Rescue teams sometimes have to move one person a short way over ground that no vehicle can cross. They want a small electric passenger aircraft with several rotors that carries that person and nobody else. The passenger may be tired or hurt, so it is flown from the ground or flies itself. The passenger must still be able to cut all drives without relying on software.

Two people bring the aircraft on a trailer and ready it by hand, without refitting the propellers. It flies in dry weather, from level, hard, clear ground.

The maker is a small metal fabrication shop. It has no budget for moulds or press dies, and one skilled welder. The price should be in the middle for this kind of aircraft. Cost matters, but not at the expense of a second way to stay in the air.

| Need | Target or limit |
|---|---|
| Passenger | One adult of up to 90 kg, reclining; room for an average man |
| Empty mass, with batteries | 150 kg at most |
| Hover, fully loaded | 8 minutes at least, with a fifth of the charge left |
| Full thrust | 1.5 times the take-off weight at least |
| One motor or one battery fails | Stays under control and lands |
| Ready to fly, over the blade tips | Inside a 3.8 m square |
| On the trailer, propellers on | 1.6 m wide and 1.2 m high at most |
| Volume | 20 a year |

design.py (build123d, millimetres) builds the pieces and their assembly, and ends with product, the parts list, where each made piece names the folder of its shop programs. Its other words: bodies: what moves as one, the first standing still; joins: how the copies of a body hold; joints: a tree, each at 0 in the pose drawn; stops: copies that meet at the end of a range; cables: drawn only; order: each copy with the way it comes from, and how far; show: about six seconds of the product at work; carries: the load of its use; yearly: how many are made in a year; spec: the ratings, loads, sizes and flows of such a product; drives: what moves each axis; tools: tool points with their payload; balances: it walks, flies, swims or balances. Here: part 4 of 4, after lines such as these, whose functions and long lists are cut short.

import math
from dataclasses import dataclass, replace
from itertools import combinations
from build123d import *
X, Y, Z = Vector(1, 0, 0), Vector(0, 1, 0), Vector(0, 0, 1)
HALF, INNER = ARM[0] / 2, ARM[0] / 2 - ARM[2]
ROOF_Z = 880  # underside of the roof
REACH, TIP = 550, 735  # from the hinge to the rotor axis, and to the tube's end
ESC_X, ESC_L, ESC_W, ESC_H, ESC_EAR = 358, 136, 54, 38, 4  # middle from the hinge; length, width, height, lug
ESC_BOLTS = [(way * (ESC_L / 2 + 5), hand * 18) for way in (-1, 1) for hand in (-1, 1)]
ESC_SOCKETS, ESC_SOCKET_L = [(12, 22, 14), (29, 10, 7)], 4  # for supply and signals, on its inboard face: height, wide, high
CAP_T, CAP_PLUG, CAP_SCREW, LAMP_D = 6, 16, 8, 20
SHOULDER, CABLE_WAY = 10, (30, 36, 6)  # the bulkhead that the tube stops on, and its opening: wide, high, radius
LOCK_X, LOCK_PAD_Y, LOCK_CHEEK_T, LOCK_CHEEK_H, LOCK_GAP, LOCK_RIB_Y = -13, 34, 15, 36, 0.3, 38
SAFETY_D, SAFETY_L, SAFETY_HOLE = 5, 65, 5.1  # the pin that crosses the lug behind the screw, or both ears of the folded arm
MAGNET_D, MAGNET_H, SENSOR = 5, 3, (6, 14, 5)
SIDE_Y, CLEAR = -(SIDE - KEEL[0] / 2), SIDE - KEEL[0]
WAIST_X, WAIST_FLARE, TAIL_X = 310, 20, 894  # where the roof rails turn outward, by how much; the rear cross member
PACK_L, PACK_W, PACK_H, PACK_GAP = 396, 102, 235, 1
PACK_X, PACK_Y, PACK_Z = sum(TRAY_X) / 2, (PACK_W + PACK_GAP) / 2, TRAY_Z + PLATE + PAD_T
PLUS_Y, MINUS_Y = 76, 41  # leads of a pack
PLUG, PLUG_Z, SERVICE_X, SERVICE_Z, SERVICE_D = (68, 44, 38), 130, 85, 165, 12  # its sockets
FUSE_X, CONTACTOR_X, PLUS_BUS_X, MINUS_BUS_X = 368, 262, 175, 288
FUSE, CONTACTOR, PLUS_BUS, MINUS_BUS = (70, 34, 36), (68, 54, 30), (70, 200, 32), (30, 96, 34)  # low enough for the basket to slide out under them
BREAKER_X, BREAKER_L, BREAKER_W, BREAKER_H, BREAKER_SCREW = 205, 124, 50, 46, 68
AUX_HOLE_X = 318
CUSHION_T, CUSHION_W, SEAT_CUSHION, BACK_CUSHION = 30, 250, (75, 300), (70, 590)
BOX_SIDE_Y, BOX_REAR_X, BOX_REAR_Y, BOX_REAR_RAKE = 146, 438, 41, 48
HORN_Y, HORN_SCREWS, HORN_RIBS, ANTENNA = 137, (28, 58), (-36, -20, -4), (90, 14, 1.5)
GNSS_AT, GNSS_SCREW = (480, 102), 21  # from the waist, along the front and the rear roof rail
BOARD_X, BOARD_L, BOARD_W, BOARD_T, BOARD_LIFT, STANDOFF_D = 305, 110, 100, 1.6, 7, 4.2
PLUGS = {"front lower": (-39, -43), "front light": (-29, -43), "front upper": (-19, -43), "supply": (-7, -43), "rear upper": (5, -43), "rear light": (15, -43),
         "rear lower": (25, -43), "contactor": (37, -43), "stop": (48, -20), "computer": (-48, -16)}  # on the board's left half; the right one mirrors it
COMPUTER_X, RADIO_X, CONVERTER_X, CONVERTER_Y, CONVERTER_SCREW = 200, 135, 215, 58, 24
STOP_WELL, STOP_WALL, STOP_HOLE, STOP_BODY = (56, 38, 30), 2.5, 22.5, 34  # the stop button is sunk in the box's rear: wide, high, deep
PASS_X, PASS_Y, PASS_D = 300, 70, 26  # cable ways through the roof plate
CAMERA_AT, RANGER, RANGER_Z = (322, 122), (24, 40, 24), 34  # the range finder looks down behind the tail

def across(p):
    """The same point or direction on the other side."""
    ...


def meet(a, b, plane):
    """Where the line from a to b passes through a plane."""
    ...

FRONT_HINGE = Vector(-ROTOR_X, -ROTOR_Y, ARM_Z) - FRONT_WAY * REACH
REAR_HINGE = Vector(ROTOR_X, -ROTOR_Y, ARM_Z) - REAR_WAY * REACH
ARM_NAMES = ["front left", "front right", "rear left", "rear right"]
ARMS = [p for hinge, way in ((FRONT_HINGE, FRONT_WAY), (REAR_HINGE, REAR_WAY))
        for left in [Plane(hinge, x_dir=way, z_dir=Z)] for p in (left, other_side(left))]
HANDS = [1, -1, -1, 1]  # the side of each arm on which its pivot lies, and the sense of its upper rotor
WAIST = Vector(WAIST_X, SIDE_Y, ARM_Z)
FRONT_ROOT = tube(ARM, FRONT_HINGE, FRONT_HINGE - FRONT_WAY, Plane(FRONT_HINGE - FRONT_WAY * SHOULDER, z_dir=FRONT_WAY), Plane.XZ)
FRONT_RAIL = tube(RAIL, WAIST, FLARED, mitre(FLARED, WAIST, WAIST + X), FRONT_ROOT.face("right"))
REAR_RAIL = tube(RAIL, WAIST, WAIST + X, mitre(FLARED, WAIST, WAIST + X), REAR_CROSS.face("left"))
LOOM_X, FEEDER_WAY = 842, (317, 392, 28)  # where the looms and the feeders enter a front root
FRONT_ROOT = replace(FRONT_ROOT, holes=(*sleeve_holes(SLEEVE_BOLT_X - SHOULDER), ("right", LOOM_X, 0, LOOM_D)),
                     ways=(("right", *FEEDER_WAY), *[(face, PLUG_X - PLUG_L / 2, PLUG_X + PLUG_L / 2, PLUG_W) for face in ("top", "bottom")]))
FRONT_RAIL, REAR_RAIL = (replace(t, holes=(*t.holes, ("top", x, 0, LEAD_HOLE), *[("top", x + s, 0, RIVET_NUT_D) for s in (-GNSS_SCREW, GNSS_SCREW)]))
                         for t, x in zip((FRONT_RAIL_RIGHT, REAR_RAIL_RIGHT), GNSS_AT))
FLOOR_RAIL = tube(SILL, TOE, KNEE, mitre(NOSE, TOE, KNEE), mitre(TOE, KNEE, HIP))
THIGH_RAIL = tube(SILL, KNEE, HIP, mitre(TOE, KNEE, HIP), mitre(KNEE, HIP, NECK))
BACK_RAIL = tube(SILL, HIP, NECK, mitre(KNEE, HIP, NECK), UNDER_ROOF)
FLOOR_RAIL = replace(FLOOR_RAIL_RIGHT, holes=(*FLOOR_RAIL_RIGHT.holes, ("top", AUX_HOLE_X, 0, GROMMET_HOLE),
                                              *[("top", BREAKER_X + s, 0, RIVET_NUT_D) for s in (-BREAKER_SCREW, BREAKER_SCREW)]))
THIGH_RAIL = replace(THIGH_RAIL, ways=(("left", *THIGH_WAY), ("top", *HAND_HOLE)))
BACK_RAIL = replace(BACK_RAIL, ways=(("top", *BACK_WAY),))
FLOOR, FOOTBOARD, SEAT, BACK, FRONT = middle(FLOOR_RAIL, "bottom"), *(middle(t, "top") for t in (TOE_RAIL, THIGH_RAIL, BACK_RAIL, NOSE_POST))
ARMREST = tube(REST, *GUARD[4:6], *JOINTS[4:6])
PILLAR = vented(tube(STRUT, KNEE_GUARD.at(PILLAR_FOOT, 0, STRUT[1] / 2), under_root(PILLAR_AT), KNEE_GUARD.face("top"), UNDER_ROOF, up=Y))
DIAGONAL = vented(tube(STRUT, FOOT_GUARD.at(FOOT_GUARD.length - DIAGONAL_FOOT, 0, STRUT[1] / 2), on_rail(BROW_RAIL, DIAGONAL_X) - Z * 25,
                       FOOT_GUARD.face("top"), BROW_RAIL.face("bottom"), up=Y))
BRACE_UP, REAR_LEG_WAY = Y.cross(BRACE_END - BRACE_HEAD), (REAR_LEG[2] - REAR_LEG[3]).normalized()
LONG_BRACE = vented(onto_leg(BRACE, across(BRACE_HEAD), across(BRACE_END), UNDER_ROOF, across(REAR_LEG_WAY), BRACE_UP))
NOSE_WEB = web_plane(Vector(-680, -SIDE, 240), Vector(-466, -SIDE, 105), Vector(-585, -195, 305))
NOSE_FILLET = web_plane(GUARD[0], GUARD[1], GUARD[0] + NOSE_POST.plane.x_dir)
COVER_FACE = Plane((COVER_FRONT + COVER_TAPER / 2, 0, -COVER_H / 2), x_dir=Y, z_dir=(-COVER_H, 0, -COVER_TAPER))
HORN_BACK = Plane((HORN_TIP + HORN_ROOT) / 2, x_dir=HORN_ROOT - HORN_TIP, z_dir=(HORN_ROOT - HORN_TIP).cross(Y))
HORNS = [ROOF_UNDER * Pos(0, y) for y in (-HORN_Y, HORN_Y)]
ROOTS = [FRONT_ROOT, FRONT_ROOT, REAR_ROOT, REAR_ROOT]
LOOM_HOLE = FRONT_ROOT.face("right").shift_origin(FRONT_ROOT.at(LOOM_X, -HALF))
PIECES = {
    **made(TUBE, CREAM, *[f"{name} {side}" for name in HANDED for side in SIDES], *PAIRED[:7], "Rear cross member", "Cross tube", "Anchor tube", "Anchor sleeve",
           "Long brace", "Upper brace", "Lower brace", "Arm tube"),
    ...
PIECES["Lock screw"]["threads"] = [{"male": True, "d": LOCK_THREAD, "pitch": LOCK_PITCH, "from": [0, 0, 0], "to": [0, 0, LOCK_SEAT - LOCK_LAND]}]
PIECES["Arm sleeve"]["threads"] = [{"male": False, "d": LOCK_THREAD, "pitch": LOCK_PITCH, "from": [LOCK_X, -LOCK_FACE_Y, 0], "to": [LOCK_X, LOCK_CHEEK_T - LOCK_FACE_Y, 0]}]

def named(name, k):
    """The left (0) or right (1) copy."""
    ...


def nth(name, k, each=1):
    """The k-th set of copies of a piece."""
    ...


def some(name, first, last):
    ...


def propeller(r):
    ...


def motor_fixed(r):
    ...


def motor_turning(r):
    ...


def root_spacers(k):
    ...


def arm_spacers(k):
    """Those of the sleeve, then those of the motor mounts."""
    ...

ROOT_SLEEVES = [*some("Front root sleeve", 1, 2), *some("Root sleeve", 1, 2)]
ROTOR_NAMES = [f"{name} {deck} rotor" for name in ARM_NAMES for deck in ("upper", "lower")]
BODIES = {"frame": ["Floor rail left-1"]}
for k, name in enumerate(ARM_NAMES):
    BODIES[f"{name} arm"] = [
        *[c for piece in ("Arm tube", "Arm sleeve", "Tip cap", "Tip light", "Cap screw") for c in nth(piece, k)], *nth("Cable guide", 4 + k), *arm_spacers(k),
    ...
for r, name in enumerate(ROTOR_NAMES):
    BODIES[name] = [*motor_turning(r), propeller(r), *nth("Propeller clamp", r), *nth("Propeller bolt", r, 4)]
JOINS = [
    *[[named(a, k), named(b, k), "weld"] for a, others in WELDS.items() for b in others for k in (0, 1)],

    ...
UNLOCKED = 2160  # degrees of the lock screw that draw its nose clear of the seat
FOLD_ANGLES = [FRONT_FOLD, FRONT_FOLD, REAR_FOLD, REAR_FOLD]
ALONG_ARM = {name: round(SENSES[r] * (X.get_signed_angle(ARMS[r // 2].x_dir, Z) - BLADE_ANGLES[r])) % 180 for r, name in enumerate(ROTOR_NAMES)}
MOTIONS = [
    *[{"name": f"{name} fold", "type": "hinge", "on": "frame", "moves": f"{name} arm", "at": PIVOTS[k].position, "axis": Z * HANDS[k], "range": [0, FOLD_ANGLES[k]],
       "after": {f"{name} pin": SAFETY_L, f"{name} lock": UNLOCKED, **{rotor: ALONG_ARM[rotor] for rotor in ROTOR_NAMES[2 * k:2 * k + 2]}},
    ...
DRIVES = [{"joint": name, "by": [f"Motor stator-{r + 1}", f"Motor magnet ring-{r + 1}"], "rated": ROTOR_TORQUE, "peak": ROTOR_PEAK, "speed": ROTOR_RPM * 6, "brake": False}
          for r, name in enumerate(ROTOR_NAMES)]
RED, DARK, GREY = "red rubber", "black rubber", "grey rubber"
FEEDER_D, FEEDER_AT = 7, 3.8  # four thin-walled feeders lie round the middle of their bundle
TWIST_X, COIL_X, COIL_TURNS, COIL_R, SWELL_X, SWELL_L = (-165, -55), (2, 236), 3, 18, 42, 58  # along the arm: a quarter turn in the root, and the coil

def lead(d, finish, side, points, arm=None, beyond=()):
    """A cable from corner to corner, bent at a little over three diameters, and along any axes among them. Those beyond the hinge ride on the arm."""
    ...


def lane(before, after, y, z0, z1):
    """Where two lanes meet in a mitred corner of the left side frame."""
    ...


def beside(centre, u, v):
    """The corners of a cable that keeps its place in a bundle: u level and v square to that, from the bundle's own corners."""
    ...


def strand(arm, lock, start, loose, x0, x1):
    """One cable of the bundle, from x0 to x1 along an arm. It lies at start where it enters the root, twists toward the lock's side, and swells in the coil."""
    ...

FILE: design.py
def cables():
    floor = lambda *p: FLOOR.from_local_coords(p)
    roof = lambda x, y, z: Vector(x, y, ROOF_Z + z)
    plug = lambda name, *heights: [roof(BOARD_X + PLUGS[name][0], PLUGS[name][1], z) for z in (BOARD_LIFT + BOARD_T, *heights)]
    esc0, esc1, pack_end = ESC_X - ESC_L / 2 - ESC_SOCKET_L, ESC_X + ESC_L / 2, PACK_X + PACK_L / 2
    supply_z, signal_z = (HALF + z for z, _, _ in ESC_SOCKETS)
    front_neck = [THIGH_RAIL.at(262, 0, 3.5), lane(THIGH_RAIL, BACK_RAIL, 0, 3.5, 3.5), BACK_RAIL.at(777, 0, 3.5), roof(749, SIDE_Y, 17.5), roof(520, SIDE_Y, 17.5)]
    rear_neck = [THIGH_RAIL.at(262, 0, -11.5), lane(THIGH_RAIL, BACK_RAIL, 0, -11.5, -11.5), BACK_RAIL.at(805, 0, -11.5), roof(771, SIDE_Y, HALF)]
    out = []
    for k, name in enumerate(ARM_NAMES):
        side, plane, front = across if k % 2 else Vector, ARMS[k - k % 2], k < 2
        arm = lambda *p: plane.from_local_coords(p)
        run = lambda d, finish, points, beyond=(): out.append(lead(d, finish, side, points, name, beyond))
        lock, end = (-1, "front") if front else (1, "rear")
        in_root = lambda start, x=-SHOULDER: strand(plane, lock, start, 0, TWIST_X[0], x)
        in_arm = lambda start, loose: strand(plane, lock, start, loose, *COIL_X)

        def to_socket(coil, x, y, z):
            """Out of the coil and through the slot, to the controller on whose side the cable lies."""
            _, v, w = plane.to_local_coords(coil[-1].position)
            y, z = math.copysign(y, v), math.copysign(z, w)
            return [*coil, arm(x[0], v, w), arm(x[1], y, z), arm(esc0, y, z)]

        # feeders: from the bus bars through the thigh window, up the back rail and along the roof
        if front:
            bus_y, waist = -8.3, meet(FRONT_RAIL.at(0), FRONT_RAIL.at(1), Plane(FRONT_HINGE, z_dir=plane.y_dir))
            centre = [floor(330, bus_y, -56), floor(440, bus_y, -56), THIGH_RAIL.at(76, 112, -12), THIGH_RAIL.at(122, 46, 7.5), THIGH_RAIL.at(160, 0, 7.5),
                      THIGH_RAIL.at(220, 0, 7.5), *front_neck, roof(WAIST_X, SIDE_Y, 17.5), waist]
        else:
            bus_y, tail = -24.8, meet(WAIST, WAIST + X, Plane(REAR_HINGE, z_dir=plane.y_dir))
            centre = [floor(330, bus_y, -56), floor(480, bus_y - 4, -59), THIGH_RAIL.at(90, 82, -32), THIGH_RAIL.at(122, 46, -7.5), THIGH_RAIL.at(160, 0, -7.5),
                      THIGH_RAIL.at(200, 0, -7.5), *rear_neck, tail]
        for u in (-FEEDER_AT, FEEDER_AT):
            for finish, v, bus in ((DARK, FEEDER_AT, [floor(MINUS_BUS_X + MINUS_BUS[0] / 2, bus_y + u, -49)]),
                                   (RED, -FEEDER_AT, [floor(x, bus_y + u, z) for x, z in ((PLUS_BUS_X + PLUS_BUS[0] / 2, -44), (226, -44), (260, -60))])):
                *path, start = beside([*centre, arm(TWIST_X[0], 0, 0)], u, v)
                run(FEEDER_D, finish, [*bus, *path, *in_root(start)], to_socket(in_arm(start, COIL_R), (253, 270), FEEDER_AT + 0.4, supply_z))

        # a loom to each controller, and the light lead by way of the lock sensor
        for socket, u in (("upper", -1), ("light", 0), ("lower", 1)):
            y = u * lock * 8.8
            if front:
                hole = [FRONT_ROOT.at(LOOM_X + 8, -70, 0), FRONT_ROOT.at(LOOM_X, -HALF, 0), FRONT_ROOT.at(LOOM_X - 4, -2, 0),
                        FRONT_ROOT.at(770, 0, 14), arm(-270, 0, 14)]
                path = [*plug(f"front {socket}", 38), roof(250 - 4 * u, -84 + 5 * u, 38), *beside(hole, 2.3 * u, 1.4 if u else -2.2)]
            else:
                lane_y = SIDE_Y + 10.5 * u
                path = [*plug(f"rear {socket}", 37), roof(338 + 9 * u, -96, 37), roof(344 + 9 * u, lane_y, 37), roof(850, lane_y, 37),
                        beside([roof(850, SIDE_Y, HALF), tail, arm(0, 0, 0)], 10.5 * u, 9 if u else 11)[1]]
            if u:
                start = arm(TWIST_X[0], y, 0)
                run(4, GREY, [*path, *[arm(-225, 1.25 * y, 9)] * front, *in_root(start)], to_socket(in_arm(start, COIL_R + 1.5), (246, 265), 0, signal_z))
                continue
            start, sensor_y = arm(TWIST_X[0], 0, 8.2), lock * (HALF - ROOTS[k].section[2] - SENSOR[2] / 2)
            run(3, GREY, [*path, *in_root(start, TWIST_X[1]), arm(-37, lock * 8.2, 0), arm(-25, sensor_y, 4), arm(LOCK_X - SENSOR[0] / 2, sensor_y, 4)])
            run(3, GREY, [arm(LOCK_X - 2, sensor_y, 0), arm(LOCK_X - 2, lock * 8.2, 0)],
                [*in_arm(start, COIL_R + 1.5), arm(260, lock * 8.2, 0), arm(REACH + 30, lock * 8.2, 0), arm(TIP + CAP_T - 16, 0, 0)])

        # the elastic cord, tied to a controller's bolt, and the phase leads
        run(3, "black fabric", [], [arm(SWELL_X, 0, 0), arm(290, 0, 0), arm(ESC_X + ESC_BOLTS[-1][0], -lock * (ESC_BOLTS[-1][1] - 2), 0)])
        for z in (-40, 40):
            for y in (-9, 0, 9):
                run(7, DARK, [], [arm(esc1, y, z), arm(REACH - 76, y, z)])

    # on each side: a pack's leads, a channel of the board, its contactor lead and its service rail
    for k, side in enumerate((Vector, across)):
        run = lambda d, finish, *points: out.append(lead(d, finish, side, points))
        under_plug = lambda x, y=0: floor(pack_end + x, y - PACK_Y, PLUG_Z - PLUG[0] / 2)
        run(15, RED, under_plug(28), floor(pack_end + 44, -PLUS_Y, -39), floor(FUSE_X + FUSE[0] / 2, -PLUS_Y, -39))
        run(15, DARK, under_plug(11), floor(pack_end + 28, -MINUS_Y, -42), floor(MINUS_BUS_X + MINUS_BUS[0] / 2, -MINUS_Y, -42))
        run(15, RED, floor(FUSE_X - FUSE[0] / 2, -PLUS_Y, -39), floor(CONTACTOR_X + CONTACTOR[0] / 2, -PLUS_Y, -39))
        run(15, RED, floor(CONTACTOR_X - CONTACTOR[0] / 2, -PLUS_Y, -39), floor(PLUS_BUS_X + PLUS_BUS[0] / 2, -PLUS_Y, -39))
        run(3, GREY, under_plug(6, -14), floor(pack_end + 16, -55, -32), floor(CONTACTOR_X + CONTACTOR[0] / 2, -55, -32))  # the pack's monitor
        run(4, GREY, roof(CONVERTER_X + 31, -52, -11), roof(PASS_X - 5, -69, -11), roof(PASS_X - 5, -69, 34), *plug("supply", 34)[::-1])
        run(2.5, DARK, roof(RADIO_X - 28, -20, -7), roof(76, -60, -7), roof(76, -116, -7), roof(6, -116, -7), roof(-2, -HORN_Y, -7),
            (HORNS[0] * HORN_BACK.location * Pos(20, 0, 1)).position)
        run(5, GREY, *plug("computer", 27), roof(COMPUTER_X + 19, -13, 27))
        run(3, GREY, *plug("stop", 25), roof(364, -6, 25), roof(BOX_REAR_X + STOP_WALL - STOP_WELL[2] - STOP_BODY, -5, 25))
        spine = lambda u, z, x: [lane(THIGH_RAIL, BACK_RAIL, -11, z, z), BACK_RAIL.at(x, -11, z), BACK_RAIL.at(x + 60, -11, 16), BACK_RAIL.at(x + 120, u, 16),
                                 *beside(front_neck, u, 11.3)[2:]]
        run(6, GREY, floor(CONTACTOR_X + 25, -PLUS_Y, -61), floor(452, -PLUS_Y, -61), THIGH_RAIL.at(70, 40, 0), THIGH_RAIL.at(112, -11, 0), *spine(-3.5, 0, 300),
            roof(450, -124, 6), roof(410, -115.5, 6), roof(372, -115.5, 12), roof(345, -112, 12), roof(342, -80, 28), *plug("contactor", 29)[::-1])
        if k == 0:
            source = [floor(BREAKER_X + BREAKER_L / 2, SIDE_Y, 70), floor(AUX_HOLE_X, SIDE_Y, 70), floor(AUX_HOLE_X, SIDE_Y, 24), lane(FLOOR_RAIL, THIGH_RAIL, -6, 8, 12)]
        else:
            source = [floor(PLUS_BUS_X + PLUS_BUS[0] / 2, -40, -46), floor(226, -40, -46), floor(260, -40, -60), floor(452, -44, -60), THIGH_RAIL.at(66, 50, 11)]
        run(5, RED, *source, THIGH_RAIL.at(120, -11, 11), *spine(3.5, 11, 100), roof(490, -115.5, 6), roof(440, -115.5, 22), roof(338, -115.5, 22),
            roof(PASS_X + 5, -72, 24), roof(PASS_X + 5, -72, -19), roof(CONVERTER_X + 31, -72, -12))

    # the service plugs, then radio, camera, range finder and GNSS receivers
    run = lambda d, finish, *points: out.append(lead(d, finish, Vector, points))
    side_y, top = PACK_Y + PACK_W / 2 + 8, PACK_Z + PACK_H + 6
    run(5, RED, floor(SERVICE_X, -side_y, SERVICE_Z - 11), floor(SERVICE_X, SIDE_Y, 70), floor(BREAKER_X - BREAKER_L / 2, SIDE_Y, 70))
    run(5, RED, *[floor(SERVICE_X, y, z) for y, z in ((-side_y, SERVICE_Z + 11), (-side_y, top + 2), (side_y, top + 2), (side_y, SERVICE_Z + 11))])
    run(3, GREY, roof(COMPUTER_X + 22, 38, 10), roof(246, 58, 14), roof(PASS_X + 1, 61, 14), roof(PASS_X + 1, 61, -22), roof(258, 12, -16), roof(RADIO_X + 28, 12, -14))
    run(3, GREY, roof(CAMERA_AT[0], CAMERA_AT[1] - 12, -7), roof(CAMERA_AT[0], 50, -7), roof(280, -12, -14), roof(RADIO_X + 28, -12, -14))
    run(3, GREY, roof(TAIL_X + HALF, 0, RANGER_Z), roof(TAIL_X, 0, RANGER_Z), roof(890, 122, 42), roof(850, 122, 42), roof(820, 116, 42.5),
        roof(350, 116, 42.5), roof(330, 80, 45), roof(250, 40, 45), roof(COMPUTER_X + 19, 5, 28))
    run(3, GREY, FRONT_RAIL.at(GNSS_AT[0], 0, HALF), FRONT_RAIL.at(GNSS_AT[0], 0, 13), FRONT_RAIL.at(430, 9, 13), FRONT_RAIL.at(20, 9, 5),
        roof(325, -122, 30), roof(323, -94, 30), roof(250, -88, 20), roof(COMPUTER_X + 22, -38, 10))
    run(3, GREY, REAR_RAIL.at(GNSS_AT[1], 0, HALF), REAR_RAIL.at(GNSS_AT[1] - 3, 3, 17.5), roof(394, -116, 42.5), roof(350, -116, 42.5),
        roof(330, -80, 45), roof(250, -40, 45), roof(COMPUTER_X + 19, -5, 28))
    return out


# ---------------------------------------------------------------- order of assembly
def put(copies, way, travel):
    return {"put": [copies] if isinstance(copies, str) else copies, "from": [round(c, 4) for c in Vector(way)], "travel": travel}


def led(copies, *moves):
    """Into the cage by several straight moves, counted from its place outward."""
    return {"put": [copies] if isinstance(copies, str) else copies, "path": [[round(c, 2) for c in Vector(move)] for move in moves]}


def both(name, way, travel):
    """The left copy from this way, then the right one from its mirror image."""
    return [put(named(name, 0), way, travel), put(named(name, 1), across(Vector(way)), travel)]


def sliding(name, t, travel=80):
    """A tube that closes a ring comes in along both of its cuts, from outside."""
    way = t.at(*t.cuts[0].cross(t.cuts[1]).normalized()) - t.at(0)
    return both(name, way if way.Y < 0 else -way, travel)


def arm_steps(k):
    arm, pivot, steps = ARMS[k], HANDS[k], []
    out, side = arm.x_dir, arm.y_dir
    inner, outer, saddle = (lambda piece: nth(piece, 2 * k, 2)), (lambda piece: nth(piece, 2 * k + 1, 2)), (lambda piece: nth(piece, 4 + k, 4))
    decks = ((2 * k, Z), (2 * k + 1, -Z))
    for r, way in decks:
        steps.append({"group": f"motor {r + 1}", "steps": [{"put": motor_fixed(r) + motor_turning(r)}, put(nth("Motor mount", r), -way, 20), put(nth("Motor screw", r, 4), -way, 45)]})
    steps.append({"group": f"root sleeve {k + 1}", "steps": [{"put": [ROOT_SLEEVES[k]]}, put(nth("Cable guide", k), -out, 55)]})
    steps.append({"group": f"arm sleeve {k + 1}", "steps": [{"put": nth("Arm sleeve", k)}, put(nth("Cable guide", 4 + k), out, 55)]})
    steps.append({"group": f"arm {k + 1}", "steps": [
        {"put": nth("Arm tube", k)}, put(arm_spacers(k)[:2], Z, 55), put(arm_spacers(k)[2:], -side, 55),
        put(f"@arm sleeve {k + 1}", -out, 55), put(outer("Bolt M6x70"), -Z, 75), put(outer("Lock nut M6"), Z, 15),
        *[step for r, way in decks for step in (put(nth("Pivot bush", r), way, 18), put(nth("Feed grommet", r), way, 10),
                                                put(nth("Speed controller", r), way, 20), put(f"@motor {r + 1}", way, 40))],
        put(nth("Bolt M4x65", k, 4), -Z, 70), put(nth("Lock nut M4", k, 4), Z, 15), put(saddle("Bolt M6x70"), -side, 110), put(saddle("Lock nut M6"), side, 50),
        put(nth("Tip cap", k), out, 25), put(nth("Tip light", k), out, 25), put(nth("Cap screw", k), Z, 15)]})
    steps.append({"group": f"lock {k + 1}", "steps": [{"put": nth("Lock screw", k)}, put(nth("Lock magnet", k), side * pivot, 10)]})
    return [*steps, put(root_spacers(k), -Z if k % 2 else Z, 55), put(nth("Lock sensor", k), out, 40), put(f"@root sleeve {k + 1}", out, 55),
            put(inner("Bolt M6x70"), -Z, 75), put(inner("Lock nut M6"), Z, 15), put(f"@arm {k + 1}", out, 45),
            put(nth("Pivot pin", k), Z, 85), put(nth("Washer M8", k), -Z, 25), put(nth("Lock nut M8", 4 + k), -Z, 25), put(nth("Split pin", k), side, 15),
            put(f"@lock {k + 1}", side * -pivot, 36), put(nth("Safety pin", k), Z, SAFETY_L + 5)]


def rotor_steps(r):
    way = -Z if r % 2 else Z
    return [put(propeller(r), way, 30), put(nth("Propeller clamp", r), way, 20), put(nth("Propeller bolt", r, 4), way, 40)]


ORDER = [
    # the cage is welded in a jig: left side frame, cross tubes, right side frame, panels, roof, guards, legs, braces, gussets
    {"put": ["Floor rail left-1"]},
    *[put(named(name, 0), Y, 50) for name in ("Toe rail", "Nose post", "Nose rail", "Brow rail", "Thigh rail", "Back rail")],
    put(some("Cross tube", 1, 9) + some("Anchor tube", 1, 2), Y, 50), put(some("Anchor sleeve", 1, 2), SEAT.z_dir, 50), put(some("Anchor sleeve", 3, 4), BACK.z_dir, 50),
    *[put(named(name, 1), Y, 50) for name in ("Toe rail", "Nose post", "Nose rail", "Brow rail", "Floor rail", "Thigh rail", "Back rail")],
    put("Pack tray-1", -FLOOR.z_dir, 70), led("Toe panel-1", FOOTBOARD.z_dir * 20, (500, 0, 400)), put("Seat pan-1", SEAT.z_dir, 200), put("Back panel-1", BACK.z_dir, 200),
    *both("Rear roof rail", Z, 60), put("Rear cross member-1", Z, 60), *both("Rear root", Z, 60), *both("Roof tie", Z, 60),
    *both("Front root", Z, 90), *both("Front roof rail", Z, 60),
    put("Roof plate-1", -Z, 20), *both("Box side", Z, 60), put("Box rear-1", Z, 60),
    *[step for name in ("Nose tab", "Leg tab", "Lap lug") for step in both(name, -Y, 20)],
    *both("Nose guard", -Y, 50), *[step for name in ("Foot guard", "Shin guard", "Knee guard") for step in both(name, -Y, 50)],
    *both("Armrest stay", -Y, 50), *sliding("Armrest", ARMREST),
    *both("Front leg", -Y, 50), *both("Rear leg", -Y, 50),
    *both("Arm strut", -X, 60), *sliding("Diagonal", DIAGONAL, 300), *sliding("Pillar", PILLAR), *both("Leg post", (-2, -2, -1), 60),
    put("Long brace-1", across(REAR_LEG_WAY) * 2 - LONG_BRACE.plane.x_dir, 60), put("Upper brace-1", X, 60), put("Lower brace-1", (3, -1, 0), 60),
    *both("Front web", Z, 30), *both("Nose web", NOSE_WEB.z_dir, 30), *both("Nose fillet", NOSE_FILLET.z_dir, 30),
    *[led(name, FLOOR.x_dir * 45, (250, 0, 250)) for name in some("Knee web", 1, 2)],
    *both("Armrest web", (-1, -1, -1), 30), *both("Rear web", -Y, 30),
    put("Roof gusset-1", Z, 20),
    # after painting: rivet nuts and grommets, then the cables from window to window, switchgear, avionics
    put(some("Floor rivet nut", 1, 6), -FLOOR.z_dir, 12), put(some("Floor rivet nut", 7, 8), FLOOR.z_dir, 12),
    put(some("Rivet nut", 1, 8), Z, 12), put(some("Rivet nut", 9, 12), FRONT.z_dir, 12),
    put(some("Plate grommet", 1, 2), Z, 10), *both("Root grommet", LOOM_HOLE.z_dir, 10), put("Rail grommet-1", FLOOR.z_dir, 10),
    put(["Blanking plug-1", "Blanking plug-3"], Z, 10), put(["Blanking plug-2", "Blanking plug-4"], -Z, 10), *both("Thigh grommet", Y, 10),
    put(some("Neck grommet", 1, 2), BACK.z_dir, 8), put(some("Roof grommet", 1, 2), -Z, 8), put(some("Hand-hole plug", 1, 2), SEAT.z_dir, 10),
    put([*some("Pack fuse", 1, 2), *some("Contactor", 1, 2), "Plus bus-1", "Minus bus-1"], -FLOOR.z_dir, 70), put(some("Switchgear screw", 1, 12), FLOOR.z_dir, 20),
    put("Pack pad-1", FLOOR.z_dir, 70),
    led(["Master breaker-1", "Breaker toggle-1"], FLOOR.z_dir * 20, (-150, -300, 0)), put(some("Panel screw", 7, 8), FLOOR.z_dir, 20),
    put(some("Standoff", 1, 4), -Z, 15), put([*some("Converter", 1, 2), "Radio-1", "Cabin camera-1"], -Z, 30), put(some("Screw M3x8", 5, 8), Z, 60),
    put(["Interlock board-1", "Flight computer-1"], Z, 60), put(some("Screw M3x8", 1, 4), Z, 60),
    *[{"group": f"horn {k}", "steps": [{"put": [f"Antenna horn-{k}"]}, put(f"Antenna-{k}", Z, 20)]} for k in (1, 2)],
    {"group": "cover", "steps": [{"put": ["Roof cover-1"]}, put("Roof fascia-1", COVER_FACE.z_dir, 20), put(some("Fascia screw", 1, 4), COVER_FACE.z_dir, 20)]},
    put("@cover", -Z, 30), put("@horn 1", -Z, 30), put("@horn 2", -Z, 30), put(some("Cover screw", 1, 12), -Z, 40),
    {"group": "stop", "steps": [{"put": ["Stop guard-1"]}, put("Stop button-1", X, 70), put("Stop button nut-1", -X, 40)]},
    put("@stop", X, 70), put(some("Screw M3x8", 9, 10), X, 20),
    put("Roof lid-1", Z, 40), put(some("Panel screw", 9, 12), Z, 20), *both("Lid catch", -Y, 12), put(some("Rivet", 1, 2), -Y, 10), put(some("Rivet", 3, 4), Y, 10),
    put(some("GNSS receiver", 1, 2), Z, 20), put(some("Panel screw", 13, 16), Z, 20), put("Range finder-1", X, 20),
    put("Nose panel-1", FRONT.z_dir, 20), put("Nose bezel-1", FRONT.z_dir, 20), put(some("Bezel screw", 1, 4), FRONT.z_dir, 25),
    # arms, packs, seat, and the propellers last
    *[step for k in range(4) for step in arm_steps(k)],
    *[led(f"Battery pack-{k + 1}", FLOOR.z_dir * 110, (380, 0, 240), Y * (hand * 450)) for k, hand in enumerate((-1, 1))],
    {"put": some("Pack strap", 1, 2), "in_place": "threaded"},
    *[led(f"Pack plug-{k + 1}", FLOOR.x_dir * 25, (0, hand * 300, 300)) for k, hand in enumerate((-1, 1))], *both("Service plug", -Y, 20),
    put("Basket-1", -FLOOR.z_dir, 70), put(some("Panel screw", 1, 6), -FLOOR.z_dir, 20),
    {"put": ["Ankle strap-1", "Thigh strap-1"], "in_place": "threaded"}, put("Seat cushion-1", SEAT.z_dir, 40), put(["Back cushion-1", "Head cushion-1"], BACK.z_dir, 40),
    {"put": ["Harness-1"], "in_place": "threaded"}, *both("Lap bolt", -Y, 25),
    *[led(nth("Lock nut M8", 8 + k), Y * (-hand * 14), BACK.x_dir * -33, Y * (hand * 600)) for k, hand in enumerate((-1, 1))],
    *[step for k, frame in enumerate((SEAT, BACK)) for step in (led(nth("Harness bolt", k, 2), frame.z_dir * 250, -Y * 500), put(nth("Lock nut M8", k, 2), -frame.z_dir, 20))],
    *[step for r in range(8) for step in rotor_steps(r)],
]

every = lambda names, value: {name: value for name in names}
FOLDS, LOCK_JOINTS, PIN_JOINTS = ([f"{name} {joint}" for name in ARM_NAMES] for joint in ("fold", "lock", "pin"))
OCCUPANT_KG, PAIR_THRUST = 90, 920  # N from one pair of rotors: the four lift 1.7 times the take-off weight

product = {
    "name": "Single-seat coaxial octocopter",
    "yearly": 20,
    "pieces": PIECES,
    "bodies": BODIES,
    "joins": JOINS,
    "joints": MOTIONS,
    "stops": [*[{"joint": name, "at": at, "between": [f"Arm sleeve-{k + 1}", ROOT_SLEEVES[k]]} for k, name in enumerate(FOLDS) for at in (0, FOLD_ANGLES[k])],
              *[{"joint": name, "at": 0, "between": [f"Safety pin-{k + 1}", f"Arm sleeve-{k + 1}"]} for k, name in enumerate(PIN_JOINTS)]],
    "drives": DRIVES,
    "tools": [{"on": "Seat pan-1", "at": SEAT.from_local_coords((250, 0, CUSHION_T)), "payload_kg": OCCUPANT_KG}],
    "balances": True,
    "carries": [{"on": ["Seat pan-1", "Back panel-1"], "newtons": 900}],
    "cables": cables(),
    "order": ORDER,
    "show": [
        {"move": {name: 1080 + turn for name, turn in ALONG_ARM.items()}, "seconds": 2},
        {"move": every(PIN_JOINTS, SAFETY_L), "seconds": 0.3},
        {"move": every(LOCK_JOINTS, UNLOCKED), "seconds": 0.4},
        {"move": dict(zip(FOLDS, FOLD_ANGLES)), "seconds": 1.3},
        {"move": every(FOLDS, 0), "seconds": 1.3},
        {"move": every(LOCK_JOINTS, 0), "seconds": 0.4},
        {"move": every(PIN_JOINTS, 0), "seconds": 0.3},
        {"move": every(ROTOR_NAMES, 2520), "seconds": 1.5, "steady": True},
    ],
    # It flies in dry weather only, and its bare legs want level ground and a touch-down under 0.4 m/s.
    "spec": {"grams": 130000, "volts": 88.8, "watts": 43000,
             "loads": [{"on": f"Arm tube-{k + 1}", "newtons": PAIR_THRUST, "way": [0, 0, 1], "at": arm.from_local_coords((REACH, 0, HALF))} for k, arm in enumerate(ARMS)]},
}
